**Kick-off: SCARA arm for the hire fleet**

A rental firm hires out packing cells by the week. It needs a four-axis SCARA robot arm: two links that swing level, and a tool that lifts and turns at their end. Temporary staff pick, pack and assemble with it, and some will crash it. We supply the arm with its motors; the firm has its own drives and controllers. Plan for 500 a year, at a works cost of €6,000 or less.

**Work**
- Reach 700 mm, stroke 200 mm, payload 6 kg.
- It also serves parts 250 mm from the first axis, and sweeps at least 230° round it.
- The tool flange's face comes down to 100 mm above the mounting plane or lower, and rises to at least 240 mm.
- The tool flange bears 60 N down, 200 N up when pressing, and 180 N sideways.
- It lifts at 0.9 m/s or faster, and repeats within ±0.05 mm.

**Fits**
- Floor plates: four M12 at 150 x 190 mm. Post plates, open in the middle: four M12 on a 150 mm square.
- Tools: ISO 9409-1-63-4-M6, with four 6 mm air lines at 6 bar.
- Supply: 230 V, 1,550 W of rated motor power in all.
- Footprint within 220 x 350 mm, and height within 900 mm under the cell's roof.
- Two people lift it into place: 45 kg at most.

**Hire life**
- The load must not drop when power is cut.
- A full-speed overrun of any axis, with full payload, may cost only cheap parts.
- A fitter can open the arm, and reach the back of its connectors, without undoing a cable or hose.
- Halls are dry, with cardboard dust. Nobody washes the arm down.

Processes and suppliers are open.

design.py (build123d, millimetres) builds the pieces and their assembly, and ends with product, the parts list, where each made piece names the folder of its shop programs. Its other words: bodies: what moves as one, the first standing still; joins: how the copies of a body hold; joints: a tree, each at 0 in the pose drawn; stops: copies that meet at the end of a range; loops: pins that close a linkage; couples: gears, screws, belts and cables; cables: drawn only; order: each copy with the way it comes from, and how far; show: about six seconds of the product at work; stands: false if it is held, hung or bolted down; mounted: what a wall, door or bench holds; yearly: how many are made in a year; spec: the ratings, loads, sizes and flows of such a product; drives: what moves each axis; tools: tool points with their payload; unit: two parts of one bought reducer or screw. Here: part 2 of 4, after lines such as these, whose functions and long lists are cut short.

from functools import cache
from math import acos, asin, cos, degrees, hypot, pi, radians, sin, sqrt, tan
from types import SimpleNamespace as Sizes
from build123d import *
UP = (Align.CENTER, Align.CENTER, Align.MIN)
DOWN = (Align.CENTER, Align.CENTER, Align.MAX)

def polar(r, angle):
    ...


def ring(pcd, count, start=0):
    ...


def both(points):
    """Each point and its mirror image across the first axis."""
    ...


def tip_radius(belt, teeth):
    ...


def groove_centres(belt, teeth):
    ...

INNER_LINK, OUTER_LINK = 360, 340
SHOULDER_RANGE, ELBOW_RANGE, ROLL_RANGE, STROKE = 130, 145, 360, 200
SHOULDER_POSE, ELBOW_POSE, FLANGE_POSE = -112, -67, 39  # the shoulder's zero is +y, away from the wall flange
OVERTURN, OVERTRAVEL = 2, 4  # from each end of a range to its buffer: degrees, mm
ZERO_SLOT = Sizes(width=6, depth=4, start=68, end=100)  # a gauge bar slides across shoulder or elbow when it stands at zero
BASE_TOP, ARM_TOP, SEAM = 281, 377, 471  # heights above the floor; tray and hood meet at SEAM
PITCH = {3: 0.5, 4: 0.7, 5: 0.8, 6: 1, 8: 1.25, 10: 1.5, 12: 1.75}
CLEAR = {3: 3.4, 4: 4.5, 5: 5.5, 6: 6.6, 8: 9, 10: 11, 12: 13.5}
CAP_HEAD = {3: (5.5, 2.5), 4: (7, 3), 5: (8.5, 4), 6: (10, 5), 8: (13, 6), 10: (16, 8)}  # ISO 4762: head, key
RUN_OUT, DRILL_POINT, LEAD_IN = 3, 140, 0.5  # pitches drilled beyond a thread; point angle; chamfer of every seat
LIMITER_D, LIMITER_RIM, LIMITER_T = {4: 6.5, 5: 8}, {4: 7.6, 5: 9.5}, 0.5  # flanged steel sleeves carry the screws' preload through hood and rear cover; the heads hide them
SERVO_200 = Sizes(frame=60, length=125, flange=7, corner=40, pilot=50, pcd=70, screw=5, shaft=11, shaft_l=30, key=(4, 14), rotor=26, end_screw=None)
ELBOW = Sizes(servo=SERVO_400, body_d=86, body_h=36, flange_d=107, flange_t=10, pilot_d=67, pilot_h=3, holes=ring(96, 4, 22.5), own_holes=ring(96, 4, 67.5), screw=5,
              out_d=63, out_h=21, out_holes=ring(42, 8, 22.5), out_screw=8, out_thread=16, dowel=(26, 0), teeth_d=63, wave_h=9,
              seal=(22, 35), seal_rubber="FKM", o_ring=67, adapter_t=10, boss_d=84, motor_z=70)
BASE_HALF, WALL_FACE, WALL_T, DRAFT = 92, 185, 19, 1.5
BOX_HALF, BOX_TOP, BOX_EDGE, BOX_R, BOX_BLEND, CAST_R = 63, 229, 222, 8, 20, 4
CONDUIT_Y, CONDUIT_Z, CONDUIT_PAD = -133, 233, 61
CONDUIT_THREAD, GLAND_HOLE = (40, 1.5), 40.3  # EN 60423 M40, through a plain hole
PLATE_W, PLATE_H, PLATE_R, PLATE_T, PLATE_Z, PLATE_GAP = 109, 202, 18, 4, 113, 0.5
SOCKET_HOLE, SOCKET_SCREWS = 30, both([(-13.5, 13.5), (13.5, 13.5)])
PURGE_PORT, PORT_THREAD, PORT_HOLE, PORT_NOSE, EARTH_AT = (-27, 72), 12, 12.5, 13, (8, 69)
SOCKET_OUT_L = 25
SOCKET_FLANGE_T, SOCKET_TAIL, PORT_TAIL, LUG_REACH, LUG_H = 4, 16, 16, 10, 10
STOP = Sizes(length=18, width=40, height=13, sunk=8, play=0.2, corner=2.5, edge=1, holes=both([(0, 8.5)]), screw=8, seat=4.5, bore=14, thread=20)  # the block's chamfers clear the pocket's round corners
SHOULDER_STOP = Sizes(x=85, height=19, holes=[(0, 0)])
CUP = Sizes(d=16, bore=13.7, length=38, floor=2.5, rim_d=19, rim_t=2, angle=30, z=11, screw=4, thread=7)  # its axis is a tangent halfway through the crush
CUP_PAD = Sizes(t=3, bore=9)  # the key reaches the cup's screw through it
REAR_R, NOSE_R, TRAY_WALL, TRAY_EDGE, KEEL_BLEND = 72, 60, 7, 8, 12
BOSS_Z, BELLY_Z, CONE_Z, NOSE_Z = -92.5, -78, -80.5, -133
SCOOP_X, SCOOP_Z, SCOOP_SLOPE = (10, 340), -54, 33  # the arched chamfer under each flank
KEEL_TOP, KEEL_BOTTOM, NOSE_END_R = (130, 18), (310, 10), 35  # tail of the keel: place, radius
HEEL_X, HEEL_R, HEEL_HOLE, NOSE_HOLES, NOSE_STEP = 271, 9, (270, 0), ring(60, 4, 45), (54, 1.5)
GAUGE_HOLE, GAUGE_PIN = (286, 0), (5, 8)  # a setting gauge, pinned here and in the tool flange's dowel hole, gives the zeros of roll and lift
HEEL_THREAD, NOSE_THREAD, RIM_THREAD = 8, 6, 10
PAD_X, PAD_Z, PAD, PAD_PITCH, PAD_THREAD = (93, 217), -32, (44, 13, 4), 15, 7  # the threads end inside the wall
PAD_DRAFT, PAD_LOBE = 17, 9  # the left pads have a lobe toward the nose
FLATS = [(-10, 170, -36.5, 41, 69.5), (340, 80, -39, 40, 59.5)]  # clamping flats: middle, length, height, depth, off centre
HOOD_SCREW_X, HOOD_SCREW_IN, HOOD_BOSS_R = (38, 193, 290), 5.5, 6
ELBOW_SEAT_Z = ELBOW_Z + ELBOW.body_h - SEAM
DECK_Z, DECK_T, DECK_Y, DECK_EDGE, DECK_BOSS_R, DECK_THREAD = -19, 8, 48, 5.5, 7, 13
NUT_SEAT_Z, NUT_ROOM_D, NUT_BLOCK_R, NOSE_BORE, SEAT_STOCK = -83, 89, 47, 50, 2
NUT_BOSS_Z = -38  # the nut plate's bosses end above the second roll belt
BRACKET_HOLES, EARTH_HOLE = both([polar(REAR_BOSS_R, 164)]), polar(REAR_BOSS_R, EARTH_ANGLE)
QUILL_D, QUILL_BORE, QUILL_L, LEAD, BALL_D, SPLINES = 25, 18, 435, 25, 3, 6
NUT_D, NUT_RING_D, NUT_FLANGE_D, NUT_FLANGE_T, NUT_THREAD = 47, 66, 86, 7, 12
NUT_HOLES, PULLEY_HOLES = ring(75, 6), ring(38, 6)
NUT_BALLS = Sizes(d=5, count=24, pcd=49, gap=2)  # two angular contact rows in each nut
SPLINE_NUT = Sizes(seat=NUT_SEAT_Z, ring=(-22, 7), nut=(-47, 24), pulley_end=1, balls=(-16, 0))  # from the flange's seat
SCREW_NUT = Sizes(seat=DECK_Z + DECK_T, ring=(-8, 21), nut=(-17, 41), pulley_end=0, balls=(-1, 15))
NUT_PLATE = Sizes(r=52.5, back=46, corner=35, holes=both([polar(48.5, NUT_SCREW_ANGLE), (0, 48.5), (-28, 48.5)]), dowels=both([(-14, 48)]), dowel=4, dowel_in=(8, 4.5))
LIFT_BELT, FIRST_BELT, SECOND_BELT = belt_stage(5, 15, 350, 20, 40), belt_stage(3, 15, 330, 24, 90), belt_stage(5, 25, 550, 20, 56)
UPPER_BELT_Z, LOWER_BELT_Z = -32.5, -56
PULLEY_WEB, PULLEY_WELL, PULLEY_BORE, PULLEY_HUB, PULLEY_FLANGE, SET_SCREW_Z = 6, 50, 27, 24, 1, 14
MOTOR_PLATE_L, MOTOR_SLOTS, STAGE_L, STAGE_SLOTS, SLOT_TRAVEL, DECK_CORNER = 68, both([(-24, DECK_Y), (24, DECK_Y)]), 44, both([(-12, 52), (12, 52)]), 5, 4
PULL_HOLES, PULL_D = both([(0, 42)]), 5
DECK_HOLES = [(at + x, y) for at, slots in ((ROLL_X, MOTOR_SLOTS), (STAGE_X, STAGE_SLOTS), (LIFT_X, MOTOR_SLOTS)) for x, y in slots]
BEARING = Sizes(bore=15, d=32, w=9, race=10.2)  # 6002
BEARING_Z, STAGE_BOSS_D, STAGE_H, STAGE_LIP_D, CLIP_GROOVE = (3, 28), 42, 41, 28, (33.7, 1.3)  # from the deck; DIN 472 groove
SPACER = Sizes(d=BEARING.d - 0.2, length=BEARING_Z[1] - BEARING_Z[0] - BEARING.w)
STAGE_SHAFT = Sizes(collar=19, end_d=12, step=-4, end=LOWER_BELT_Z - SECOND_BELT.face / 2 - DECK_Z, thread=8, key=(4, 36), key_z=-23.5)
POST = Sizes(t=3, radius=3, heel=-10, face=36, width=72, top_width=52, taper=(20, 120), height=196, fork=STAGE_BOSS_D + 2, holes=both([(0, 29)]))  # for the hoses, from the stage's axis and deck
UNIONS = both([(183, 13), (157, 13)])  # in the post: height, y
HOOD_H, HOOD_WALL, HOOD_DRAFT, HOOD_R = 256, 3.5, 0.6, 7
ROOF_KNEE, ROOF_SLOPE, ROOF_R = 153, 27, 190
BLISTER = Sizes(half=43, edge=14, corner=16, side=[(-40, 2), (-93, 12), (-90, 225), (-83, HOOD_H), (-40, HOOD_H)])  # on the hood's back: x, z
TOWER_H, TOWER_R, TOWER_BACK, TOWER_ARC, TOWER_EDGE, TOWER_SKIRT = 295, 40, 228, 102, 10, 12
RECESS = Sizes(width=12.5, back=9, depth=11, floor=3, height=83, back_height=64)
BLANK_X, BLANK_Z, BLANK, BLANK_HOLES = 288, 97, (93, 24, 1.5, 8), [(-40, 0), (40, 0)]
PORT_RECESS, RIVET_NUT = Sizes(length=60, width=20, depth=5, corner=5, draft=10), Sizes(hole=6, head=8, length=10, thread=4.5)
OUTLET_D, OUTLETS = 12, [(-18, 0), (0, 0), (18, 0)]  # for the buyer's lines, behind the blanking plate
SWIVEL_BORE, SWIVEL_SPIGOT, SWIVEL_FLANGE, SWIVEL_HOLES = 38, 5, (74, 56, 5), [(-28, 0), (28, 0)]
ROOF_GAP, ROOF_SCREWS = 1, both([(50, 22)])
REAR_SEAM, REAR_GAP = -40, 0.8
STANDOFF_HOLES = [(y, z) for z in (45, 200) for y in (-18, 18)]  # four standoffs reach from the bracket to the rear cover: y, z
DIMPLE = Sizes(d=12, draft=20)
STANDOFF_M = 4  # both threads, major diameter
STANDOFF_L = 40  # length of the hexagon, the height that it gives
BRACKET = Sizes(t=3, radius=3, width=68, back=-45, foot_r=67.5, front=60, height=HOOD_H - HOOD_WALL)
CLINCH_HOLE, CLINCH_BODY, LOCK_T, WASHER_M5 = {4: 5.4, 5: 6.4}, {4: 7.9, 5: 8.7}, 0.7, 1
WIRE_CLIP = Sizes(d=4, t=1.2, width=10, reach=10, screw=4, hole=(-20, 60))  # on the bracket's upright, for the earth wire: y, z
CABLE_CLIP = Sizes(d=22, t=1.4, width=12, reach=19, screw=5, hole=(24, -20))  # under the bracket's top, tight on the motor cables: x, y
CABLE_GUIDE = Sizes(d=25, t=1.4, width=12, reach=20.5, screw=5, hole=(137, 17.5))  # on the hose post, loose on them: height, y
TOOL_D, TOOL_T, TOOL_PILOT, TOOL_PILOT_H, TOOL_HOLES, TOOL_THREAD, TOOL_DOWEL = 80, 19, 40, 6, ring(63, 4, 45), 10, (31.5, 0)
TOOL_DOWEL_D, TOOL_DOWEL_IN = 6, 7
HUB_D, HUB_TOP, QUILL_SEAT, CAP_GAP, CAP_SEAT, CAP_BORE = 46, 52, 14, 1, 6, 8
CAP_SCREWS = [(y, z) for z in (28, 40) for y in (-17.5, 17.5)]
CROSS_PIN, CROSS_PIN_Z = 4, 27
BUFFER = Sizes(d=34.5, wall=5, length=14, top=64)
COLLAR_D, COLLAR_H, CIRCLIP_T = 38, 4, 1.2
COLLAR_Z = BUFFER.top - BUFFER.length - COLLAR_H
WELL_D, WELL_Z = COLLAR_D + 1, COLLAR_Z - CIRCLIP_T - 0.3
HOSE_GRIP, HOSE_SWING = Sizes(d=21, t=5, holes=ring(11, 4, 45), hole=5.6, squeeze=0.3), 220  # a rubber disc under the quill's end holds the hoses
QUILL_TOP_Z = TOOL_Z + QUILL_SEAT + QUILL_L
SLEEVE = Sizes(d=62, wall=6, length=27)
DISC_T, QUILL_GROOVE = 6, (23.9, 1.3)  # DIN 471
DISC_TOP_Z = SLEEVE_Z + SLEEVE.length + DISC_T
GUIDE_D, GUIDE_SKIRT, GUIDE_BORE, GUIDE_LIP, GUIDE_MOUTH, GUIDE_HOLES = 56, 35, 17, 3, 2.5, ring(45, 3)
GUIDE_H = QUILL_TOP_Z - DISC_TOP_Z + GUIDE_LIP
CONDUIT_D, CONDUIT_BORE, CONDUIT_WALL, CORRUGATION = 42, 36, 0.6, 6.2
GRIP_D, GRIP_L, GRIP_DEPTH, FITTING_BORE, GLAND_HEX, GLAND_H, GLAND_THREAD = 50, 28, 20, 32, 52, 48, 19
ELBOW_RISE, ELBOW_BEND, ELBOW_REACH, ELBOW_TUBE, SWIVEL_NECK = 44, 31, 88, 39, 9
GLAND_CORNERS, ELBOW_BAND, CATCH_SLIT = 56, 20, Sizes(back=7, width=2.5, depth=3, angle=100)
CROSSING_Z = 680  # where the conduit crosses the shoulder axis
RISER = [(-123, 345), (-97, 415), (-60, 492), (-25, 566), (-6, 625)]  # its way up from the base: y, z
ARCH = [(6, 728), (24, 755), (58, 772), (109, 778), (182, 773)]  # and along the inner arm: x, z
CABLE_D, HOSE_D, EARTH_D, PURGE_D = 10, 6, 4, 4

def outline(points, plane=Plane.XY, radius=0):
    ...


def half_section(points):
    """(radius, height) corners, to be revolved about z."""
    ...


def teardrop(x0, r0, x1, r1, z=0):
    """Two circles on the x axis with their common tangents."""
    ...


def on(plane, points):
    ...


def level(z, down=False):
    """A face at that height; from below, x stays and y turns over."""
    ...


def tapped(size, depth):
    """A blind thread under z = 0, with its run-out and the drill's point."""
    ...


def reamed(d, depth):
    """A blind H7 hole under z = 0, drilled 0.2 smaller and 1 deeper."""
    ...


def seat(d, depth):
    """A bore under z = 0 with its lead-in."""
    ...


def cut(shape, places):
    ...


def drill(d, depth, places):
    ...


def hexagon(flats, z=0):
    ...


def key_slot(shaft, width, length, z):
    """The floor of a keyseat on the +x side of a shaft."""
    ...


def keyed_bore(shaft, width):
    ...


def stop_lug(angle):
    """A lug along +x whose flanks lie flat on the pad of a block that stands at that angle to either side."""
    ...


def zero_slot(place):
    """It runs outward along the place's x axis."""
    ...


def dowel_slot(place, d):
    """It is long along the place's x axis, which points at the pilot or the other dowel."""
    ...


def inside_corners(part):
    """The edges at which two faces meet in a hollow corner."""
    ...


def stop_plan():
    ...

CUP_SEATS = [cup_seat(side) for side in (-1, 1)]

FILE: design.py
def make_shoulder_stop():
    """From the arm's face"""
    top = SHOULDER_STOP.height
    with BuildPart() as block:
        extrude(stop_plan().moved(Pos(0, 0, -STOP.sunk)), STOP.sunk + top)
        chamfer(block.edges().group_by(Axis.Z)[0], STOP.edge)
        with Locations(*CUP_SEATS):
            Box(STOP.width, 2 * CUP.z, STOP.width, align=UP, mode=Mode.SUBTRACT)
        drill(CLEAR[STOP.screw], STOP.sunk + top, on(level(top), SHOULDER_STOP.holes))
        cut(tapped(CUP.screw, CUP.thread), CUP_SEATS)
    return block.part


def cup_sections():
    """From the closed end outward, and from the mouth inward."""
    c, r, rim, bore, neck = LEAD_IN, CUP.d / 2, CUP.rim_d / 2, CUP.bore / 2, CUP.length - CUP.rim_t
    return Sizes(outside=[(r - c, 0), (r, c), (r, neck), (rim, neck), (rim, CUP.length)], inside=[(bore + c, CUP.length), (bore, CUP.length - c), (bore, CUP.floor)])


def make_crush_cup():
    s, hole = cup_sections(), CLEAR[CUP.screw] / 2
    with BuildPart() as cup:
        revolve(half_section([(hole, 0), *s.outside, *s.inside, (hole, CUP.floor)]), Axis.Z)
    return cup.part


def make_cup_pad():
    with BuildPart() as pad:
        with BuildSketch():
            Circle(CUP.rim_d / 2)
            Circle(CUP_PAD.bore / 2, mode=Mode.SUBTRACT)
        extrude(amount=CUP_PAD.t)
    return pad.part


# ================================================================ Tray
FLANK_LEAN = asin((REAR_R - NOSE_R) / OUTER_LINK)


def half_width(x):
    return (REAR_R - x * sin(FLANK_LEAN)) / cos(FLANK_LEAN)


def flank(x, z, side, draft=0):
    """The flank's plane at x and z, facing out, with its second axis up."""
    out = Vector(sin(FLANK_LEAN), side * cos(FLANK_LEAN), 0)
    return Plane(Vector(x, side * half_width(x), z) - out * z * tan(radians(draft)), Vector(0, 0, 1).cross(out), out + Vector(0, 0, tan(radians(draft))))


HOOD_SCREWS = both([(x, half_width(x) - HOOD_SCREW_IN) for x in HOOD_SCREW_X])
PAD_FACES = [flank(x, PAD_Z, side) for x in PAD_X for side in (1, -1)]
PAD_HOLES = [place for face in PAD_FACES for place in on(face.offset(PAD[2]), [(0, k * PAD_PITCH) for k in (-1, 0, 1)])]


def at_quill(points):
    return [(OUTER_LINK + x, y) for x, y in points]


def tray_plan(inset=0, z=0):
    return teardrop(0, REAR_R - inset, OUTER_LINK, NOSE_R - inset, z)


def keel(inset):
    """The nose cone with its long tail, carried on upward into the belly."""
    sections, bottom = [], NOSE_Z + inset
    for k in range(6):
        z = bottom + (SCOOP_Z - bottom) * k / 5
        share = (z - bottom) / (CONE_Z - NOSE_Z)
        x, r, nose = (low + share * (high - low) for low, high in zip((*KEEL_BOTTOM, NOSE_END_R), (*KEEL_TOP, NOSE_R)))
        sections.append(teardrop(x, r - inset * 0.6, OUTER_LINK, nose - inset * 0.6, z))
    with BuildPart() as part:
        loft(sections)
    return part.part


def scoop(side, inset):
    """The arched chamfer under a flank: a flat cone whose foot is rounded into the flank."""
    (start, end), sag, foot = SCOOP_X, SCOOP_Z - BELLY_Z, 0.1
    r = (((end - start) / 2) ** 2 + sag**2) / (2 * sag)
    with BuildPart() as cone:
        with BuildSketch(Plane.XZ) as section:
            add(outline([(0, 1), (r + 2 * TRAY_EDGE, 1), (r + 2 * TRAY_EDGE, foot), (r, foot), (r - REAR_R * tan(radians(SCOOP_SLOPE)), -REAR_R), (0, -REAR_R)]))
            fillet(section.vertices().filter_by_position(Axis.X, r - 1, r + 1), TRAY_EDGE)
        revolve(axis=Axis.Z)
    return flank((start + end) / 2, SCOOP_Z - r + inset / cos(radians(SCOOP_SLOPE)), side).location * cone.part


def tray_body(inset):
    belly, rise = BELLY_Z + inset, REAR_R * tan(radians(DRAFT))  # the mould parts on y = 0
    with BuildPart() as body:
        section = [(-2 * REAR_R, 0), (-2 * REAR_R, belly + rise), (0, belly - rise), (2 * REAR_R, belly + rise), (2 * REAR_R, 0)]
        extrude(outline(section, Plane.YZ.offset(-2 * REAR_R)), 2 * OUTER_LINK, dir=(1, 0, 0))
        add([scoop(side, inset) for side in (1, -1)], mode=Mode.SUBTRACT)
        add(keel(inset))
        extrude(tray_plan(inset), NOSE_Z, mode=Mode.INTERSECT)
    return body.part


@cache
def tray_form():
    """The outside of the casting."""
    with BuildPart() as form:
        add(tray_body(0))
        fillet(inside_corners(form.part), KEEL_BLEND)
        with BuildSketch(level(BOSS_Z)) as boss:  # elbow boss and stop lug
            Circle(REAR_R)
            add(stop_lug(180 - ELBOW_RANGE - OVERTURN))
            fillet([v for v in boss.vertices() if v.X > 0 and abs(v.Y) > 1], CAST_R / 2)
        extrude(amount=SCOOP_Z - BOSS_Z)
        extrude(teardrop(HEEL_X, HEEL_R, KEEL_BOTTOM[0] + 10, HEEL_R + 1, NOSE_Z), 2 * HEEL_R)
        for face in PAD_FACES:
            with BuildSketch(face.offset(-1)):
                SlotOverall(PAD[0] + 3, PAD[1] + 3, rotation=90)
            extrude(amount=PAD[2] + 1, taper=PAD_DRAFT)
            if face.origin.Y > 0:
                with BuildSketch(face.offset(-1)):
                    with Locations((-PAD_LOBE, 0)):
                        Circle(PAD[1] / 2 + 1.5)
                extrude(amount=PAD[2] + 1, taper=PAD_DRAFT)
        for x, length, z, height, y in FLATS:
            for side in (1, -1):
                with BuildSketch(Plane((x, side * (y + 3), z), (1, 0, 0), (0, -side, 0))):
                    RectangleRounded(length + 3, height + 3, 10)
                extrude(amount=3, taper=30, mode=Mode.SUBTRACT)
    return form.part


def wall_boss(x, y, radius, top):
    """The top of a boss that is tied to the nearest wall."""
    hub = Vector(min(max(x, 0), OUTER_LINK), 0)
    with BuildSketch(level(top)) as sketch:
        SlotCenterPoint(Vector(x, y) + (Vector(x, y) - hub).normalized() * 10, (x, y), 2 * radius)
    return sketch.sketch


@cache
def tray_room(stock=0):
    """What the core leaves; stock stands on the deck bosses. Its corners, rounded in the core box, are drawn sharp"""
    deck = DECK_Z + stock
    with BuildPart() as room:
        add(tray_body(TRAY_WALL))
        with Locations((0, 0, ELBOW_SEAT_Z + SEAT_STOCK)):
            Cylinder(REAR_R - TRAY_WALL, -ELBOW_SEAT_Z - SEAT_STOCK, align=UP)
            Cylinder(REAR_R, REAR_R, align=DOWN, mode=Mode.SUBTRACT)
        with Locations((OUTER_LINK, 0, NUT_SEAT_Z + SEAT_STOCK)):
            Cylinder(NUT_BLOCK_R + 10, NOSE_R, align=DOWN, mode=Mode.SUBTRACT)
        for boss in [wall_boss(x, y, DECK_BOSS_R, deck) for x, y in DECK_HOLES] + [wall_boss(x, y, HOOD_BOSS_R, 0) for x, y in [*HOOD_SCREWS, *BRACKET_HOLES, EARTH_HOLE]]:
            extrude(boss, NOSE_Z, mode=Mode.SUBTRACT)
        for x, y in at_quill(NUT_PLATE.holes + NUT_PLATE.dowels):
            extrude(wall_boss(x, y, DECK_BOSS_R, deck), NUT_BOSS_Z - deck, mode=Mode.SUBTRACT)
    return room.part


def make_tray():
    with BuildPart() as tray:
        add(tray_form())
        add(tray_room(), mode=Mode.SUBTRACT)
        # Seat of the elbow reducer
        drill(ELBOW.flange_d + 2, -ELBOW_SEAT_Z, [(0, 0)])
        cut(seat(ELBOW.body_d, ELBOW_SEAT_Z - BOSS_Z), [(0, 0, ELBOW_SEAT_Z)])
        drill(ELBOW.screw, ELBOW_SEAT_Z - BOSS_Z, on(level(ELBOW_SEAT_Z), ELBOW.holes + ELBOW.own_holes))
        extrude(zero_slot(level(BOSS_Z, down=True)), -ZERO_SLOT.depth, mode=Mode.SUBTRACT)
        # Seat of the spline nut
        drill(NUT_ROOM_D, -NUT_SEAT_Z, [(OUTER_LINK, 0)])
        cut(seat(NUT_RING_D, 1 - SPLINE_NUT.ring[0]), [(OUTER_LINK, 0, NUT_SEAT_Z)])
        drill(*NOSE_STEP, on(level(NOSE_Z, down=True), [(OUTER_LINK, 0)]))
        cut(seat(NOSE_BORE, NUT_SEAT_Z - NOSE_Z), on(level(NOSE_Z + NOSE_STEP[1], down=True), [(OUTER_LINK, 0)]))
        cut(tapped(5, NUT_THREAD), on(level(NUT_SEAT_Z), at_quill(NUT_HOLES)))
        # Deck and rim
        cut(tapped(5, DECK_THREAD), on(level(DECK_Z), DECK_HOLES))
        cut(tapped(6, DECK_THREAD), on(level(0), [*BRACKET_HOLES, EARTH_HOLE]))
        cut(tapped(4, RIM_THREAD), on(level(DECK_Z), at_quill(NUT_PLATE.holes)) + on(level(0), HOOD_SCREWS))
        cut(reamed(NUT_PLATE.dowel, NUT_PLATE.dowel_in[0]), on(level(DECK_Z), at_quill(NUT_PLATE.dowels)))
        # Holes for accessories, the setting gauge and a bellows
        cut(tapped(4, PAD_THREAD), PAD_HOLES)
        cut(tapped(5, HEEL_THREAD), on(level(NOSE_Z, down=True), [HEEL_HOLE]))
        cut(reamed(*GAUGE_PIN), on(level(NOSE_Z, down=True), [GAUGE_HOLE]))
        cut(tapped(3, NOSE_THREAD), on(level(NOSE_Z, down=True), at_quill(NOSE_HOLES)))
    return tray.part


# ================================================================ Hood
def hood_blister():
    with BuildPart() as blister:
        with BuildSketch(Plane.XZ) as side:
            add(outline(BLISTER.side))
            fillet(side.vertices().sort_by(Axis.X)[:-2], BLISTER.corner)
        extrude(amount=BLISTER.half, both=True)
        front = blister.faces().sort_by(Axis.X)[-1].edges()
        fillet([edge for edge in blister.edges().filter_by(Plane.XZ) if edge not in front], BLISTER.edge)
    return blister.part


def roof_height(x):
    return HOOD_H - (x - ROOF_KNEE) * tan(radians(ROOF_SLOPE))


def hood_tower():
    foot = roof_height(OUTER_LINK + NOSE_R) - 10
    with BuildPart() as tower:
        with BuildSketch(level(foot)):
            with BuildLine():
                Polyline((OUTER_LINK, TOWER_R), (TOWER_BACK - 10, TOWER_R), (TOWER_BACK - 10, -TOWER_R), (OUTER_LINK, -TOWER_R))
                ThreePointArc((OUTER_LINK, -TOWER_R), (OUTER_LINK + TOWER_R, 0), (OUTER_LINK, TOWER_R))
            make_face()
        extrude(amount=TOWER_H, taper=HOOD_DRAFT)
        with BuildSketch(Plane.XZ) as side:
            add(outline([(TOWER_BACK - 3, foot), (2 * OUTER_LINK, foot), (2 * OUTER_LINK, TOWER_H), (TOWER_BACK, TOWER_H)]))
            fillet(side.vertices().group_by(Axis.Y)[-1].sort_by(Axis.X)[0], TOWER_ARC)
        extrude(amount=NOSE_R, both=True, mode=Mode.INTERSECT)
        crown = [face for face in tower.faces() if abs(face.normal_at().Y) < 0.001 and face.center().Z > foot + 1 and face.center().X < OUTER_LINK + TOWER_R / 2]
        fillet([edge for face in crown for edge in face.edges() if abs(edge.tangent_at(0.5).Y) < 0.9 or edge.center().X > OUTER_LINK], TOWER_EDGE)
    return tower.part


@cache
def hood_body():
    """The outside of hood and rear cover together."""
    end = OUTER_LINK + 2 * NOSE_R
    with BuildPart() as body:
        extrude(tray_plan(), TOWER_H, taper=HOOD_DRAFT)
        with BuildSketch(Plane.XZ) as side:
            add(outline([(-2 * REAR_R, 0), (end, 0), (end, roof_height(end)), (ROOF_KNEE, HOOD_H), (-2 * REAR_R, HOOD_H)]))
            fillet(side.vertices().filter_by_position(Axis.X, ROOF_KNEE - 1, ROOF_KNEE + 1), ROOF_R)
        extrude(amount=2 * REAR_R, both=True, mode=Mode.INTERSECT)
        roof = [edge for face in body.faces() if face.normal_at().Z > 0.5 for edge in face.edges()]
        fillet([edge for edge in roof if roof.count(edge) == 1], HOOD_R)
        add(hood_tower())
        chamfer([edge for edge in inside_corners(body.part) if edge.center().X > ROOF_KNEE], TOWER_SKIRT)
        add(hood_blister())
    return body.part


BLANK_FACES = [flank(BLANK_X, BLANK_Z, side, HOOD_DRAFT) for side in (-1, 1)]  # the first has the plate


def hood_recesses():
    """A channel with a narrowed, rounded top for each hood screw, and a recess in each flank for the buyer's fittings."""
    channels = []
    for face in BLANK_FACES:
        with BuildPart() as port:
            with BuildSketch(face.offset(1)):
                RectangleRounded(PORT_RECESS.length, PORT_RECESS.width, PORT_RECESS.corner)
            extrude(amount=-PORT_RECESS.depth - 1, taper=PORT_RECESS.draft)
        channels.append(port.part)
    for x in HOOD_SCREW_X:
        for side in (1, -1):
            with BuildPart() as channel:
                for depth, half, top in ((-1, RECESS.width / 2, RECESS.height), (RECESS.depth, RECESS.back / 2, RECESS.back_height)):
                    with BuildSketch(flank(x, 0, side).offset(-depth)):
                        with BuildLine():
                            Polyline((-half, top - 3 * half), (-half, RECESS.floor), (half, RECESS.floor), (half, top - 3 * half))
                            left = TangentArc((-half, top - 3 * half), (-half / 2, top - half / 2), tangent=(0, 1))
                            TangentArc((half, top - 3 * half), (half / 2, top - half / 2), tangent=(0, 1))
                            TangentArc(left @ 1, (half / 2, top - half / 2), tangent=left % 1)
                        make_face()
                loft(ruled=True)
            channels.append(channel.part)
    return channels


@cache
def hood_shell():
    with BuildPart() as shell:
        add(hood_body())
        offset(amount=-HOOD_WALL, openings=shell.faces().sort_by(Axis.Z)[0])
    return shell.part


HOOD_END, COVER_END = (Plane.YZ.offset(REAR_SEAM + side * REAR_GAP / 2) for side in (1, -1))


def roof_opening():
    """It takes the swivel's flange and runs out at the hood's back; the conduit bracket closes it from inside."""
    length, width, _ = SWIVEL_FLANGE
    with BuildSketch(level(HOOD_H)) as opening:
        SlotCenterPoint((REAR_SEAM / 2, 0), ((length - width) / 2, 0), width + 2 * ROOF_GAP)
    return opening.sketch


def make_hood():
    recesses = hood_recesses()
    walls = [offset(recess, HOOD_WALL) & hood_body() for recess in recesses]
    with BuildPart() as hood:
        add(hood_shell())
        split(bisect_by=HOOD_END, keep=Keep.TOP)
        add(walls)
        add(recesses, mode=Mode.SUBTRACT)
        drill(LIMITER_D[4], RECESS.floor + 1, on(level(RECESS.floor + 1), HOOD_SCREWS))
        extrude(roof_opening(), -2 * HOOD_WALL, mode=Mode.SUBTRACT)
        drill(LIMITER_D[5], HOOD_WALL, on(level(HOOD_H), ROOF_SCREWS))
        drill(OUTLET_D, HOOD_WALL + 2, on(BLANK_FACES[0].offset(1 - PORT_RECESS.depth), OUTLETS))
        with Locations(*[place for face in BLANK_FACES for place in on(face, BLANK_HOLES)]):
            CounterSinkHole(RIVET_NUT.hole / 2, RIVET_NUT.head / 2, HOOD_WALL + 1, 90)
    return hood.part


def make_blanking_plate():
    length, width, thickness, corner = BLANK
    with BuildPart() as plate:
        with BuildSketch():
            RectangleRounded(length, width, corner)
            with Locations(*BLANK_HOLES):
                Circle(CLEAR[4] / 2, mode=Mode.SUBTRACT)
        extrude(amount=thickness)
    return plate.part


STANDOFF_FACES = [Plane((BRACKET.back, *hole), (0, 1, 0), (-1, 0, 0)) for hole in STANDOFF_HOLES]
DIMPLE_FLOORS = [face.offset(STANDOFF_L + HOOD_WALL) for face in STANDOFF_FACES]


def cover_dimples():
    """A seat for each screw in the rear cover's sloping back."""
    with BuildPart() as dimples:
        with Locations(*DIMPLE_FLOORS):
            Cone(DIMPLE.d / 2, DIMPLE.d / 2 + 2 * HOOD_WALL * tan(radians(DIMPLE.draft)), 2 * HOOD_WALL, align=UP)
    return dimples.solids()


def make_rear_cover():
    dimples = cover_dimples()
    walls = [offset(dimple, HOOD_WALL) & hood_body() for dimple in dimples]
    with BuildPart() as cover:
        add(hood_shell())
        split(bisect_by=COVER_END, keep=Keep.BOTTOM)
        add(walls)
        add(dimples, mode=Mode.SUBTRACT)
        drill(LIMITER_D[4], HOOD_WALL, DIMPLE_FLOORS)
    return cover.part


WIRE_FACE = Plane((BRACKET.back + BRACKET.t, *WIRE_CLIP.hole), (0, 1, 0), (1, 0, 0))
CLIP_FACE = Plane((*CABLE_CLIP.hole, BRACKET.height - BRACKET.t), (0, 1, 0), (0, 0, -1))


def make_conduit_bracket():
    """It carries the conduit, the clips, the rear cover and the hood's roof"""
    b, t = BRACKET, BRACKET.t
    with BuildPart() as bracket:
        with BuildSketch(Plane.XZ) as side:
            add(outline([(-REAR_R, 0), (b.back + t, 0), (b.back + t, b.height - t), (b.front, b.height - t), (b.front, b.height), (b.back, b.height), (b.back, t), (-REAR_R, t)]))
            for corner, radius in (((b.back, t), b.radius), ((b.back + t, 0), b.radius + t), ((b.back + t, b.height - t), b.radius), ((b.back, b.height), b.radius + t)):
                fillet(side.vertices().sort_by_distance(corner)[0], radius)
        extrude(amount=b.width / 2, both=True)
        extrude(teardrop(0, b.foot_r, b.front, b.foot_r), b.height, mode=Mode.INTERSECT)  # the foot stays inside the hood's rim
        drill(CLEAR[6], t, on(level(t), BRACKET_HOLES))
        drill(SWIVEL_BORE, t, [(0, 0, b.height)])
        drill(CLINCH_HOLE[5], t, on(level(b.height), SWIVEL_HOLES + ROOF_SCREWS))
        drill(CABLE_CLIP.screw, t, [CLIP_FACE])  # for a clinch stud, whose head lies flush under the roof
        drill(CLEAR[WIRE_CLIP.screw], t, [WIRE_FACE])
        drill(CLINCH_HOLE[STANDOFF_M], t, STANDOFF_FACES)
    return bracket.part


# ================================================================ Deck of the outer arm
def deck_half(slots):
    return slots[0][1] + DECK_EDGE


def slotted_plan(length, slots):
    with BuildSketch() as plan:
        RectangleRounded(length, 2 * deck_half(slots), DECK_CORNER)
        with Locations(*slots):
            SlotCenterToCenter(SLOT_TRAVEL, CLEAR[5], mode=Mode.SUBTRACT)
    return plan.sketch


def make_motor_plate():
    with BuildPart() as plate:
        extrude(slotted_plan(MOTOR_PLATE_L, MOTOR_SLOTS), DECK_T)
        cut(seat(SERVO_200.pilot, DECK_T), [(0, 0, DECK_T)])
        drill(SERVO_200.screw, DECK_T, on(level(DECK_T), ring(SERVO_200.pcd, 4, 45)))
        drill(PULL_D, DECK_T, on(level(DECK_T), PULL_HOLES))
    return plate.part


def make_stage_bracket():
    with BuildPart() as bracket:
        extrude(slotted_plan(STAGE_L, STAGE_SLOTS), DECK_T)
        Cylinder(STAGE_BOSS_D / 2, STAGE_H, align=UP)
        cut(seat(BEARING.d, STAGE_H - BEARING_Z[0]), [(0, 0, STAGE_H)])
        drill(STAGE_LIP_D, STAGE_H, [(0, 0, STAGE_H)])
        drill(*CLIP_GROOVE, [(0, 0, BEARING_Z[1] + BEARING.w + CLIP_GROOVE[1])])
        drill(5, DECK_T, on(level(DECK_T), POST.holes))
        drill(PULL_D, DECK_T, on(level(DECK_T), PULL_HOLES))
    return bracket.part


UNION_FACES = [Plane((POST.face, y, z), (0, 1, 0), (1, 0, 0)) for z, y in UNIONS]
GUIDE_FACE = Plane((POST.face - POST.t, *CABLE_GUIDE.hole[::-1]), (0, -1, 0), (-1, 0, 0))


def post_edge():
    """One edge of the upright: height, y."""
    return [(POST.taper[0], POST.width / 2), (POST.taper[1], POST.top_width / 2), (POST.height, POST.top_width / 2)]


def make_hose_post():
    """It holds the unions from which the hoses loop to the quill, and the motor cables' guide."""
    p, t = POST, POST.t
    edge = [(0, p.width / 2), *post_edge()]
    with BuildPart() as post:
        with BuildSketch(Plane.XZ) as side:
            add(outline([(p.heel, 0), (p.face, 0), (p.face, p.height), (p.face - t, p.height), (p.face - t, t), (p.heel, t)]))
            for corner, radius in (((p.face - t, t), p.radius), ((p.face, 0), p.radius + t)):
                fillet(side.vertices().sort_by_distance(corner)[0], radius)
        extrude(amount=p.width / 2, both=True)
        extrude(outline([(y, z) for z, y in edge] + [(-y, z) for z, y in edge[::-1]], Plane.YZ), p.face, both=True, mode=Mode.INTERSECT)
        fillet(post.edges().filter_by(Axis.X).group_by(Axis.Z)[-1], DECK_CORNER)
        with BuildSketch():  # the foot is forked round the stage's boss
            SlotCenterPoint((p.heel, 0), (0, 0), p.fork)
        extrude(amount=t, mode=Mode.SUBTRACT)
        drill(CLEAR[5], t, on(level(t), p.holes))
        drill(PORT_HOLE, t, UNION_FACES)
        drill(CLEAR[CABLE_GUIDE.screw], t, [GUIDE_FACE])
    return post.part


def make_bearing_spacer():
    with BuildPart() as spacer:
        Cylinder(SPACER.d / 2, SPACER.length, align=UP)
        drill(STAGE_LIP_D, SPACER.length, [(0, 0, SPACER.length)])
    return spacer.part


def stage_section():
    """From the top down: two k5 journals with a collar between them, and the pulleys' h7 end."""
    s, journal, c = STAGE_SHAFT, BEARING.bore / 2 + 0.005, LEAD_IN
    top, end = BEARING_Z[1] + BEARING.w, s.end_d / 2 - 0.01
    return [(journal - c, top), (journal, top - c), (journal, BEARING_Z[1]), (s.collar / 2, BEARING_Z[1]), (s.collar / 2, BEARING_Z[0] + BEARING.w), (journal, BEARING_Z[0] + BEARING.w),
            (journal, s.step + c), (journal - c, s.step), (end, s.step), (end, s.end + c), (end - c, s.end)]


def make_stage_shaft():
    section = stage_section()
    with BuildPart() as shaft:
        revolve(half_section([(0, section[0][1]), *section, (0, section[-1][1])]), Axis.Z)
        extrude(key_slot(STAGE_SHAFT.end_d, *STAGE_SHAFT.key, STAGE_SHAFT.key_z), STAGE_SHAFT.end_d, mode=Mode.SUBTRACT)
        cut(tapped(5, STAGE_SHAFT.thread), on(level(STAGE_SHAFT.end, down=True), [(0, 0)]))
    return shaft.part

def nut_plate_plan():
    p = NUT_PLATE
    with BuildSketch() as plan:
        with BuildLine():
            Polyline((0, p.r), (-p.corner, p.r), (-p.back, p.r - p.back + p.corner), (-p.back, p.back - p.r - p.corner), (-p.corner, -p.r), (0, -p.r))
            ThreePointArc((0, -p.r), (p.r, 0), (0, p.r))
        make_face()
        fillet([v for v in plan.vertices() if v.X < -1], DECK_CORNER)
    return plan.sketch


PLATE_DOWEL_HOLE, PLATE_DOWEL_SLOT = (place * Rot(0, 0, 90) for place in on(level(0, down=True), NUT_PLATE.dowels))


def make_nut_plate():
    with BuildPart() as plate:
        extrude(nut_plate_plan(), DECK_T)
        cut(seat(NUT_RING_D, DECK_T), [(0, 0, DECK_T)])
        drill(5, DECK_T, on(level(DECK_T), NUT_HOLES))
        drill(CLEAR[4], DECK_T, on(level(DECK_T), NUT_PLATE.holes))
        cut(reamed(NUT_PLATE.dowel, NUT_PLATE.dowel_in[1]), [PLATE_DOWEL_HOLE])
        extrude(dowel_slot(PLATE_DOWEL_SLOT, NUT_PLATE.dowel), -NUT_PLATE.dowel_in[1], mode=Mode.SUBTRACT)
    return plate.part


# ================================================================ Pulleys and belts, about the belt's middle
def groove_form(belt, teeth):
    """An HTD groove on the +x side, clockwise from land to land: rounded tips, flanks that open outward, and a round root."""
    tip, root = tip_radius(belt, teeth), Vector(groove_centres(belt, teeth)[0])
    aside = Vector(polar(1, 90 + belt.flare))
    angle = belt.flare + degrees(asin((root.dot(aside) + belt.root + belt.tip) / (tip - belt.tip)))
    land, mouth, throat = Vector(polar(tip, angle)), Vector(polar(tip - belt.tip, angle)) - aside * belt.tip, root + aside * belt.root
    with BuildLine() as form:
        RadiusArc(land, mouth, belt.tip)
        Line(mouth, throat)
        ThreePointArc(throat, (tip - belt.depth, 0), (throat.X, -throat.Y))
        Line((throat.X, -throat.Y), (mouth.X, -mouth.Y))
        RadiusArc((mouth.X, -mouth.Y), (land.X, -land.Y), belt.tip)
    return Sizes(edges=form.edges(), land=land, angle=angle)


def toothed(belt, teeth):
    form, step = groove_form(belt, teeth), 360 / teeth
    land = CenterArc((0, 0), form.land.length, form.angle, step - 2 * form.angle).edge()
    with BuildSketch() as sketch:
        make_face([edge.rotate(Axis.Z, k * step) for k in range(teeth) for edge in (*form.edges, land)])
    return sketch.sketch


def pulley_web(nut, belt_z):
    """How far the nut's face lies from the belt's middle."""
    return abs(nut.seat + nut.nut[nut.pulley_end] - belt_z)


def nut_pulley(belt, web):
    """The pilot that fits the nut looks up; the screw heads lie in the well below."""
    top = belt.face / 2
    with BuildPart() as pulley:
        extrude(toothed(belt, belt.large), top, both=True)
        cut(seat(NUT_D, top - web), [(0, 0, top)])
        drill(PULLEY_WELL, belt.face, [(0, 0, web - PULLEY_WEB)])
        drill(PULLEY_BORE, belt.face, [(0, 0, top)])
        drill(CLEAR[6], belt.face, on(level(top), PULLEY_HOLES))
    return pulley.part


def make_lift_pulley():
    return nut_pulley(LIFT_BELT, pulley_web(SCREW_NUT, UPPER_BELT_Z))


def make_spline_pulley():
    return nut_pulley(SECOND_BELT, pulley_web(SPLINE_NUT, LOWER_BELT_Z))


def make_stock_pulley(belt, teeth, bore, hub_top):
    top = belt.face / 2
    with BuildPart() as pulley:
        extrude(toothed(belt, teeth), top, both=True)
        if teeth == belt.small:
            with Locations(level(top), level(-top, down=True)):
                Cylinder(tip_radius(belt, teeth) + 3, PULLEY_FLANGE, align=UP)
        with Locations((0, 0, top)):
            Cylinder(PULLEY_HUB / 2, hub_top - top, align=UP)
        extrude(keyed_bore(bore, SERVO_200.key[0]), hub_top, both=True, mode=Mode.SUBTRACT)
        if bore == SERVO_200.shaft:
            drill(4, PULLEY_HUB / 2, [Plane((-PULLEY_HUB / 2, 0, SET_SCREW_Z), z_dir=(-1, 0, 0))])
    return pulley.part


def make_belt(belt):
    """The small pulley's axis is the origin. Teeth are drawn on the free spans only"""
    r1, r2, thick = tip_radius(belt, belt.small), tip_radius(belt, belt.large), belt.land + belt.back
    lean = degrees(asin((r2 - r1) / belt.centres))
    span = belt.centres * cos(radians(lean))
    clear = [sqrt(2 * r * belt.depth) + 2 * belt.root for r in (r1, r2)]
    steps = [clear[0] + k * belt.pitch for k in range(int((span - sum(clear)) / belt.pitch) + 1)]
    start, way = Vector(*polar(r1, 90 + lean)), Vector(*polar(1, lean))
    with BuildPart() as part:
        with BuildSketch():
            add(teardrop(0, r1 + thick, belt.centres, r2 + thick))
            add(teardrop(0, r1, belt.centres, r2), mode=Mode.SUBTRACT)
            with Locations(*both([tuple(start + way * step)[:2] for step in steps])):
                Circle(thick - 0.15)
        extrude(amount=belt.width / 2, both=True)
    return part.part


def make_bearing_ring(outer):
    low, high = (BEARING.race + 0.3, BEARING.d / 2) if outer else (BEARING.bore / 2, BEARING.race)
    with BuildPart() as race:
        revolve(half_section([(low, 0), (high, 0), (high, BEARING.w), (low, BEARING.w)]), Axis.Z)
        if outer:
            chamfer(race.edges().filter_by(GeomType.CIRCLE).group_by(SortBy.RADIUS)[-1], 0.3)
    return race.part


def make_circlip():
    with BuildPart() as clip:
        with BuildSketch():
            Circle(CLIP_GROOVE[0] / 2)
            with Locations((0.6, 0)):
                Circle(BEARING.d / 2 - 1.8, mode=Mode.SUBTRACT)
            with Locations((BEARING.d / 2, 0)):
                Rectangle(8, 8, mode=Mode.SUBTRACT)
        extrude(amount=CLIP_GROOVE[1] - 0.1)
    return clip.part


# ================================================================ Ball screw spline
GROOVE_R = QUILL_D / 2 + 0.5  # the balls' centres


def make_quill():
    """Hollow shaft with a right-hand ball track and straight spline tracks, from its lower end."""
    r, bore = QUILL_D / 2, QUILL_BORE / 2
    track = Helix(LEAD, LEAD, GROOVE_R + 0.05)
    with BuildPart() as turn:
        with BuildSketch(Plane(track @ 0, z_dir=track % 0)):
            Circle(BALL_D / 2 + 0.2)
        sweep(path=track, is_frenet=True)
    with BuildPart() as quill:
        revolve(half_section([(bore, 0), (r - LEAD_IN, 0), (r, LEAD_IN), (r, QUILL_L - LEAD_IN), (r - LEAD_IN, QUILL_L), (bore, QUILL_L)]), Axis.Z)
        for k in range(-1, QUILL_L // LEAD + 1):
            add(turn.part.moved(Pos(0, 0, k * LEAD)), mode=Mode.SUBTRACT)
        drill(BALL_D, QUILL_L, on(level(QUILL_L), ring(2 * GROOVE_R, SPLINES, 30)))
        drill(CROSS_PIN, r, [Plane((r, 0, CROSS_PIN_Z - QUILL_SEAT), z_dir=(1, 0, 0))])
        floor, width = QUILL_GROOVE
        for low in (COLLAR_Z - CIRCLIP_T - QUILL_SEAT, QUILL_L + DISC_TOP_Z - QUILL_TOP_Z):
            revolve(half_section([(floor / 2, low), (QUILL_D, low), (QUILL_D, low + width), (floor / 2, low + width)]), Axis.Z, mode=Mode.SUBTRACT)
    return quill.part


def make_nut_ring(nut):
    """The flanged outer ring of a rotary nut's angular contact bearing."""
    (low, high), bore, body, rim = nut.ring, NUT_D / 2 + NUT_BALLS.gap, NUT_RING_D / 2 - 0.01, NUT_FLANGE_D / 2
    above = [(body, NUT_FLANGE_T), (body, high)] if high > NUT_FLANGE_T else []
    with BuildPart() as part:
        revolve(half_section([(bore, low), (body - LEAD_IN, low), (body, low + LEAD_IN), (body, 0), (rim, 0), (rim, NUT_FLANGE_T), *above, (bore, high)]), Axis.Z)
        with Locations(*[(0, 0, z) for z in nut.balls]):
            Torus(NUT_BALLS.pcd / 2, NUT_BALLS.d / 2 + 0.02, mode=Mode.SUBTRACT)
        drill(CLEAR[5], NUT_FLANGE_T, on(level(NUT_FLANGE_T), NUT_HOLES))
    return part.part


def make_nut_bearing():
    """One row of balls in its cage."""
    with BuildPart() as row:
        Cylinder(NUT_BALLS.pcd / 2 + 0.4, NUT_BALLS.d + 1.5)
        Cylinder(NUT_BALLS.pcd / 2 - 0.4, NUT_BALLS.d + 1.5, mode=Mode.SUBTRACT)
        with PolarLocations(NUT_BALLS.pcd / 2, NUT_BALLS.count, 180 / NUT_BALLS.count):
            Sphere(NUT_BALLS.d / 2, rotation=(0, 90, 0))
    return row.part


def pulley_face(nut):
    return level(nut.nut[nut.pulley_end], down=not nut.pulley_end)


def make_rotary_nut(nut):
    (low, high), bore, r, c = nut.nut, QUILL_D / 2 + 0.02, NUT_D / 2 - 0.01, LEAD_IN
    with BuildPart() as part:
        revolve(half_section([(bore + c, low), (r - c, low), (r, low + c), (r, high - c), (r - c, high), (bore + c, high), (bore, high - c), (bore, low + c)]), Axis.Z)
        with Locations(*[(0, 0, z) for z in nut.balls]):
            Torus(NUT_BALLS.pcd / 2, NUT_BALLS.d / 2 + 0.02, mode=Mode.SUBTRACT)
        drill(6, NUT_THREAD, on(pulley_face(nut), PULLEY_HOLES))
        if nut is SPLINE_NUT:  # its rows of balls
            with Locations(*on(level(low + 5), ring(2 * GROOVE_R, SPLINES, 30))):
                Cylinder(BALL_D / 2 - 0.03, high - low - 10, align=UP)
    return part.part


# ================================================================ Tool flange and collars
CAP_FACES = [Plane((-CAP_SEAT, y, z), (0, 1, 0), (-1, 0, 0)) for y, z in CAP_SCREWS]
PIN_FACE = Plane((HUB_D / 2, 0, CROSS_PIN_Z), (0, 1, 0), (1, 0, 0))


def tool_sections():
    c, rim, hub, pilot, quill, hose = LEAD_IN, TOOL_D / 2, HUB_D / 2, TOOL_PILOT / 2, QUILL_D / 2, QUILL_BORE / 2
    well, grip, ledge = WELL_D / 2, HOSE_GRIP.d / 2, QUILL_SEAT - HOSE_GRIP.t
    return Sizes(rim=[(rim - c, 0), (rim, c), (rim, TOOL_T - c)], hub=[(rim - c, TOOL_T), (hub, TOOL_T), (hub, HUB_TOP - c), (hub - c, HUB_TOP)],
                 socket=[(well + c, HUB_TOP), (well, HUB_TOP - c), (well, WELL_Z), (quill + c, WELL_Z), (quill, WELL_Z - c), (quill, QUILL_SEAT), (grip, QUILL_SEAT), (grip, ledge), (hose, ledge)],
                 pilot=[(pilot + c, 0), (pilot, c), (pilot, TOOL_PILOT_H), (hose + 2, TOOL_PILOT_H), (hose, TOOL_PILOT_H + 2)])


def make_tool_flange():
    s = tool_sections()
    with BuildPart() as flange:
        revolve(half_section(s.rim + s.hub + s.socket + s.pilot[::-1]), Axis.Z)
        with Locations((0, 0, TOOL_T)):  # half of the hub gives way to the cap
            Box(TOOL_D, TOOL_D, HUB_TOP, align=(Align.MAX, Align.CENTER, Align.MIN), mode=Mode.SUBTRACT)
        drill(4, HUB_D, CAP_FACES)
        drill(CROSS_PIN, HUB_D / 2, [PIN_FACE])
        cut(tapped(6, TOOL_THREAD), on(level(0, down=True), TOOL_HOLES))
        cut(reamed(TOOL_DOWEL_D, TOOL_DOWEL_IN), on(level(0, down=True), [TOOL_DOWEL]))
    return flange.part


def cap_plan():
    with BuildSketch() as plan:
        Circle(HUB_D / 2)
        Circle(QUILL_D / 2, mode=Mode.SUBTRACT)
        with Locations((-CAP_GAP, 0)):
            Rectangle(HUB_D, HUB_D, align=(Align.MAX, Align.CENTER), mode=Mode.INTERSECT)
    return plan.sketch


def cap_notches():
    """The seats of the screw heads, which run out at the cap's sides."""
    with BuildSketch(*[face.shift_origin(face.origin + Vector(0, CAP_BORE / 2 * (1 if face.origin.Y > 0 else -1), 0)) for face in CAP_FACES]) as notches:
        SlotCenterToCenter(CAP_BORE, CAP_BORE)
    return notches.sketch


def make_clamp_cap():
    with BuildPart() as cap:
        extrude(cap_plan().moved(Pos(0, 0, HUB_TOP)), HUB_TOP - TOOL_T - CAP_GAP, dir=(0, 0, -1))
        drill(WELL_D, HUB_TOP - WELL_Z, [(0, 0, HUB_TOP)])
        drill(CLEAR[4], CAP_SEAT, CAP_FACES)
        extrude(cap_notches(), HUB_D / 2, mode=Mode.SUBTRACT)
    return cap.part


def collar_sections():
    """From the top; the bore stays square on the circlip."""
    c, bore, r = LEAD_IN, QUILL_D / 2 + 0.02, COLLAR_D / 2
    return Sizes(outside=[(r - c, COLLAR_H), (r, COLLAR_H - c), (r, 0)], inside=[(bore + c, COLLAR_H), (bore, COLLAR_H - c), (bore, 0)])


def make_stop_collar():
    s = collar_sections()
    with BuildPart() as collar:
        revolve(half_section(s.outside + s.inside[::-1]), Axis.Z)
    return collar.part


def make_buffer_ring():
    with BuildPart() as buffer:
        with BuildSketch():
            Circle(BUFFER.d / 2)
            Circle(BUFFER.d / 2 - BUFFER.wall, mode=Mode.SUBTRACT)
        extrude(amount=BUFFER.length)
    return buffer.part


def make_hose_grip():
    with BuildPart() as grip:
        with BuildSketch():
            Circle((HOSE_GRIP.d + HOSE_GRIP.squeeze) / 2)
            with Locations(*HOSE_GRIP.holes):
                Circle(HOSE_GRIP.hole / 2, mode=Mode.SUBTRACT)
        extrude(amount=HOSE_GRIP.t)
    return grip.part


# ================================================================ Top of the quill
def make_buffer_sleeve():
    with BuildPart() as sleeve:
        with BuildSketch():
            Circle(SLEEVE.d / 2)
            Circle(SLEEVE.d / 2 - SLEEVE.wall, mode=Mode.SUBTRACT)
        extrude(amount=SLEEVE.length)
    return sleeve.part


def disc_sections():
    """From the underside; the bore stays square under the circlip."""
    c, bore, r = LEAD_IN, QUILL_D / 2 + 0.02, SLEEVE.d / 2
    return Sizes(outside=[(r - c, 0), (r, c), (r, DISC_T)], inside=[(bore + c, 0), (bore, c), (bore, DISC_T)])


def make_stop_disc():
    s = disc_sections()
    with BuildPart() as disc:
        revolve(half_section(s.outside + s.inside[::-1]), Axis.Z)
        drill(4, DISC_T, on(level(DISC_T), GUIDE_HOLES))
    return disc.part


def make_quill_circlip():
    inner, lug, band, gap, ear = QUILL_GROOVE[0] / 2, 4.4, 3, 4.2, 4
    with BuildPart() as clip:
        with BuildSketch():
            with Locations((0, 0.2 * band)):
                Circle(inner + 0.8 * band)
            Rectangle(gap + 2 * ear, inner + lug, align=(Align.CENTER, Align.MAX))
            Circle(inner + lug, mode=Mode.INTERSECT)
            Circle(inner, mode=Mode.SUBTRACT)
            Rectangle(gap, inner + lug, align=(Align.CENTER, Align.MAX), mode=Mode.SUBTRACT)
            with PolarLocations(inner + lug - 2, 2, -106.5, 33, endpoint=True):  # for the pliers
                Circle(1, mode=Mode.SUBTRACT)
        extrude(amount=CIRCLIP_T)
    return clip.part


def guide_sections():
    skirt, r = GUIDE_SKIRT / 2, GUIDE_D / 2
    return Sizes(outside=[(r - 1, GUIDE_H), (r, GUIDE_H - 1), (r, 0)], skirt=[(skirt + LEAD_IN, 0), (skirt, LEAD_IN), (skirt, GUIDE_H - GUIDE_LIP)])


def make_hose_guide():
    """A smooth mouth on the quill's end, in which the hoses are free to turn; its skirt shuts the circlip in."""
    s = guide_sections()
    with BuildPart() as guide:
        revolve(half_section([(GUIDE_BORE / 2, GUIDE_H), *s.outside, *s.skirt, (GUIDE_BORE / 2, GUIDE_H - GUIDE_LIP)]), Axis.Z)
        fillet(guide.edges().group_by(Axis.Z)[-1].sort_by(SortBy.RADIUS)[0], GUIDE_MOUTH)
        drill(CLEAR[4], GUIDE_H, on(level(GUIDE_H), GUIDE_HOLES))
    return guide.part


# ================================================================ Conduit and fittings
ELBOW_AXIS_Z = SEAM + BRACKET.height + ELBOW_RISE
ALONG_ARM, ACROSS_ARM = (Vector(*polar(1, SHOULDER_POSE + turn)) for turn in (90, 180))


@cache
def conduit_path():
    up, start, mouth = Vector(0, 0, 1), CONDUIT_Z + GLAND_H, INNER_LINK - ELBOW_REACH
    points = [Vector(0, y, z) for y, z in [(CONDUIT_Y, start), *RISER, (0, CROSSING_Z)]] + [ALONG_ARM * x + up * z for x, z in [*ARCH, (mouth, ELBOW_AXIS_Z)]]
    way = Edge.make_spline(points, [up, ALONG_ARM], scale=False)
    return Wire([Edge.make_line(way @ 0 - up * GRIP_DEPTH, way @ 0), way, Edge.make_line(way @ 1, way @ 1 + ALONG_ARM * GRIP_DEPTH)])


def across(share):
    """The conduit's section at that share of its length."""
    way = conduit_path() % share
    return Plane(conduit_path() @ share, ACROSS_ARM - way * ACROSS_ARM.dot(way), way)


def corrugated(crest, root, shift):
    """Shift moves each flank toward its crest, as a share of the pitch."""
    ribs = round(conduit_path().length / CORRUGATION)
    wave = [(k + step, d) for k in range(ribs) for step, d in ((0.25 - shift, crest), (0.37 - shift, root), (0.63 + shift, root), (0.75 + shift, crest))]
    return Solid.make_loft([Wire.make_circle(d / 2, across(step / ribs)) for step, d in [(0, crest), *wave, (ribs, crest)]], ruled=True)


def make_conduit():
    """One length, which bends as the shoulder turns, and turns in the catches of both fittings."""
    with BuildPart() as conduit:
        add(corrugated(CONDUIT_D, CONDUIT_BORE + 2 * CONDUIT_WALL, 0))
        add(corrugated(CONDUIT_D - 2 * CONDUIT_WALL, CONDUIT_BORE, 0.07), mode=Mode.SUBTRACT)
    return conduit.part


def grip_section(top, length):
    """The socket that takes the conduit, with its lip and the catch that drops into a corrugation: from the bore round to the outside."""
    r, tube, catch = GRIP_D / 2, CONDUIT_D / 2 + 0.1, top - GRIP_DEPTH + 2.3 * CORRUGATION
    return [(FITTING_BORE / 2, top - GRIP_DEPTH), (tube, top - GRIP_DEPTH), (tube, catch), (tube - 0.7, catch), (tube, catch + 2), (tube, top), (r + 0.5, top), (r + 1.5, top - 1), (r + 1.5, top - 3),
            (r, top - 4), (r, top - length + 5), (r + 1, top - length + 4), (r + 1, top - length + 2), (r - 1, top - length)]


def make_conduit_gland():
    thread = CONDUIT_THREAD[0] / 2
    with BuildPart() as gland:
        revolve(half_section([*grip_section(GLAND_H, GRIP_L), (GRIP_D / 2 - 1, 0), (thread, 0), (thread, -GLAND_THREAD), (FITTING_BORE / 2, -GLAND_THREAD)]), Axis.Z)
        with BuildSketch():
            RegularPolygon(GLAND_HEX / 2, 6, major_radius=False, rotation=30)
            Circle(GLAND_CORNERS / 2, mode=Mode.INTERSECT)
            Circle(GRIP_D / 2 - 2, mode=Mode.SUBTRACT)
        extrude(amount=GLAND_H - GRIP_L)
        with Locations(*[Rot(0, 0, angle) * Pos(GRIP_D / 2, 0, GLAND_H - GRIP_L / 2) for angle in (-75, 105, -150, 30)]):  # windows of the catch
            Box(3, 14, 9, mode=Mode.SUBTRACT)
    return gland.part


def make_swivel_base():
    length, width, thickness = SWIVEL_FLANGE
    tube = ELBOW_TUBE / 2 + 0.05
    with BuildPart() as base:
        with BuildSketch():
            SlotOverall(length, width)
        extrude(amount=thickness)
        Cylinder(tube + 3, SWIVEL_NECK, align=UP)
        Cylinder(SWIVEL_BORE / 2 - 0.3, SWIVEL_SPIGOT, align=DOWN)  # keeps the cables off the bracket's edge
        revolve(half_section([(0, -SWIVEL_SPIGOT), (FITTING_BORE / 2 + 1, -SWIVEL_SPIGOT), (FITTING_BORE / 2, 1 - SWIVEL_SPIGOT), (FITTING_BORE / 2, 2),
                              (tube + 1.5, 2), (tube + 1.5, 5.1), (tube, 5.1), (tube, SWIVEL_NECK), (0, SWIVEL_NECK)]), Axis.Z, mode=Mode.SUBTRACT)
        drill(CLEAR[5], thickness, on(level(thickness), SWIVEL_HOLES))
    return base.part


def make_swivel_elbow():
    """It rises from the swivel and opens toward -x."""
    bore, tube, leg = FITTING_BORE / 2, ELBOW_TUBE / 2, ELBOW_RISE - ELBOW_BEND
    r, s, band, mouth = GRIP_D / 2, CATCH_SLIT, ELBOW_REACH - GLAND_H + 4, ELBOW_REACH - CATCH_SLIT.back
    with BuildPart() as grip:
        revolve(half_section([*grip_section(ELBOW_REACH, GLAND_H - 2), (tube, ELBOW_REACH - GLAND_H), (tube, ELBOW_BEND), (bore, ELBOW_BEND)]), Axis.Z)
        revolve(half_section([(r - 1, band), (r + 1, band), (r + 1, band + ELBOW_BAND - 1), (r - 1, band + ELBOW_BAND + 1)]), Axis.Z)
        slit = half_section([(r - s.depth, mouth), (r + 2, mouth), (r + 2, mouth - s.width), (r - s.depth, mouth - s.width)])
        for side in (90, 270):  # the slits behind the catch
            revolve(slit.rotate(Axis.Z, side - s.angle / 2), Axis.Z, s.angle, mode=Mode.SUBTRACT)
    with BuildPart() as elbow:
        revolve(half_section([(bore, 2), (tube + 1.4, 2), (tube + 1.4, 5), (tube, 5), (tube, leg), (bore, leg)]), Axis.Z)
        with BuildSketch(level(leg)):
            Circle(tube)
            Circle(bore, mode=Mode.SUBTRACT)
        revolve(axis=Axis((-ELBOW_BEND, 0, leg), (0, -1, 0)), revolution_arc=90)
        add(grip.part.moved(Pos(0, 0, ELBOW_RISE) * Rot(0, -90, 0)))
    return elbow.part


# ================================================================ Sockets and ports, from the connector plate's face
def make_socket_shell():
    with BuildPart() as shell:
        with BuildSketch(level(-PLATE_T)):
            RectangleRounded(33, 33, 3)
        extrude(amount=-SOCKET_FLANGE_T)
        revolve(half_section([(0, -SOCKET_TAIL), (11, -SOCKET_TAIL), (11, -PLATE_T), (13, -PLATE_T), (13, 8), (12, 9), (11, 9), (11, 12), (11.5, 12.5), (11.5, 17), (11, 17.5), (11, SOCKET_OUT_L), (0, SOCKET_OUT_L)]), Axis.Z)
        drill(19.5, SOCKET_OUT_L + SOCKET_TAIL, [(0, 0, SOCKET_OUT_L)])
        drill(3, SOCKET_FLANGE_T, on(level(-PLATE_T), SOCKET_SCREWS))
    return shell.part


def make_socket_insert():
    with BuildPart() as insert:
        with Locations((0, 0, SOCKET_OUT_L)):
            Cylinder(19.5 / 2, SOCKET_OUT_L + SOCKET_TAIL, align=DOWN)
        drill(16.5, 7, [(0, 0, SOCKET_OUT_L)])
        with Locations((0, 8.3, SOCKET_OUT_L)):  # the key
            Box(2.5, 2.5, 7, align=DOWN)
        with Locations(*on(level(SOCKET_OUT_L - 7), ring(11, 8, 22.5) + [(0, 0)])):
            Cylinder(0.9, 5.5, align=UP)
    return insert.part


def make_socket_seal():
    with BuildPart() as seal:
        revolve(half_section([(13, -PLATE_T), (SOCKET_HOLE / 2 + 0.35, -PLATE_T), (SOCKET_HOLE / 2 + 0.35, 0.3), (SOCKET_HOLE / 2 - 0.7, 1.2), (13, 1.2)]), Axis.Z)
    return seal.part


def make_bulkhead(hose_d, flats, hexagon_h, nose, length):
    """A push-in union through a plate, for a hose at each end."""
    thread, hose = PORT_THREAD / 2, hose_d / 2
    with BuildPart() as fitting:
        extrude(hexagon(flats), hexagon_h)
        revolve(half_section([(0, -PORT_TAIL), (thread, -PORT_TAIL), (thread, 0), (nose / 2, 0), (nose / 2, length - 3), (4, length - 3), (4, length - 1.2), (5, length - 1.2), (5, length), (0, length)]), Axis.Z)
        revolve(half_section([(0, -PORT_TAIL), (hose, -PORT_TAIL), (hose, -5), (hose - 1, -5), (hose - 1, 0), (hose, 0), (hose, length), (0, length)]), Axis.Z, mode=Mode.SUBTRACT)
    return fitting.part


def make_earth_lug():
    with BuildPart() as lug:
        with BuildSketch():
            with Locations((0, -LUG_REACH / 2)):
                SlotCenterToCenter(LUG_REACH, 11, rotation=90)
            Circle(3.2, mode=Mode.SUBTRACT)
        extrude(amount=1)
        with Locations((0, -LUG_REACH)):
            Cylinder(EARTH_D / 2 + 0.8, LUG_H, align=UP)
        drill(EARTH_D, LUG_H - 3, [(0, -LUG_REACH, LUG_H)])
    return lug.part


def make_foot_cap():
    r = CLEAR[12] / 2
    ribs = [corner for z in (-1.5, -3.5, -5.5) for corner in ((r - 0.4, z), (r + 0.25, z), (r - 0.4, z - 1.5))]
    with BuildPart() as cap:
        revolve(half_section([(0, 6), (8, 6), (10, 4.5), (10, 0), (r - 0.4, 0), *ribs, (6, -8), (5, -8), (5, 2), (0, 2)]), Axis.Z)
    return cap.part


# ================================================================ Standard fasteners
def shank(size, length):
    return [(size / 2, -length + PITCH[size] * 0.6), (size / 2 - PITCH[size] * 0.6, -length), (0, -length)]


@cache
def cap_screw(size, length):
    head, key = CAP_HEAD[size]
    with BuildPart() as screw:
        revolve(half_section([(0, size), (head / 2 - size / 10, size), (head / 2, size * 0.9), (head / 2, 0), (size / 2, 0), *shank(size, length)]), Axis.Z)
        extrude(hexagon(key, size), -0.55 * size, mode=Mode.SUBTRACT)
    return screw.part


@cache
def button_screw(size, length):
    head = [(r * size, z * size) for r, z in ((0, 0.55), (0.4, 0.55), (0.68, 0.41), (0.86, 0.22), (0.95, 0.09), (0.95, 0), (0.5, 0))]
    with BuildPart() as screw:
        revolve(half_section([*head, *shank(size, length)]), Axis.Z)
        extrude(hexagon(CAP_HEAD[size - 1][1], 0.55 * size), -0.35 * size, mode=Mode.SUBTRACT)
    return screw.part


@cache
def sunk_screw(size, length):
    head = 1.12 * size
    with BuildPart() as screw:
        revolve(half_section([(0, 0), (head, 0), (size / 2, size / 2 - head), *shank(size, length)]), Axis.Z)
        extrude(hexagon(CAP_HEAD[size - 1][1]), -0.4 * size, mode=Mode.SUBTRACT)
    return screw.part


@cache
def set_screw(length):
    with BuildPart() as screw:
        revolve(half_section([(0, 0), (2, 0), *shank(4, length)]), Axis.Z)
        extrude(hexagon(2), -2, mode=Mode.SUBTRACT)
    return screw.part


@cache
def hex_nut(size, flats, height):
    corner, bevel = flats / 2 / cos(pi / 6), min(size / 10, height / 4)
    with BuildPart() as nut:
        extrude(hexagon(flats), height)
        revolve(half_section([(size / 2, 0), (flats / 2, 0), (corner + 0.1, bevel), (corner + 0.1, height - bevel), (flats / 2, height), (size / 2, height)]), Axis.Z, mode=Mode.INTERSECT)
    return nut.part


@cache
def lock_nut(size):
    flats, body, height = {4: (7, 3.2, 5), 5: (8, 4.7, 6.2)}[size]
    with BuildPart() as nut:
        add(hex_nut(size, flats, body))
        revolve(half_section([(size / 2, body), (flats / 2 - 0.2, body), (flats / 2 - 0.2, height - 0.5), (flats / 2 - 0.7, height), (size / 2, height)]), Axis.Z)
    return nut.part


@cache
def plain_washer():
    with BuildPart() as washer:
        revolve(half_section([(2.65, 0), (5, 0), (5, WASHER_M5), (2.65, WASHER_M5)]), Axis.Z)
    return washer.part
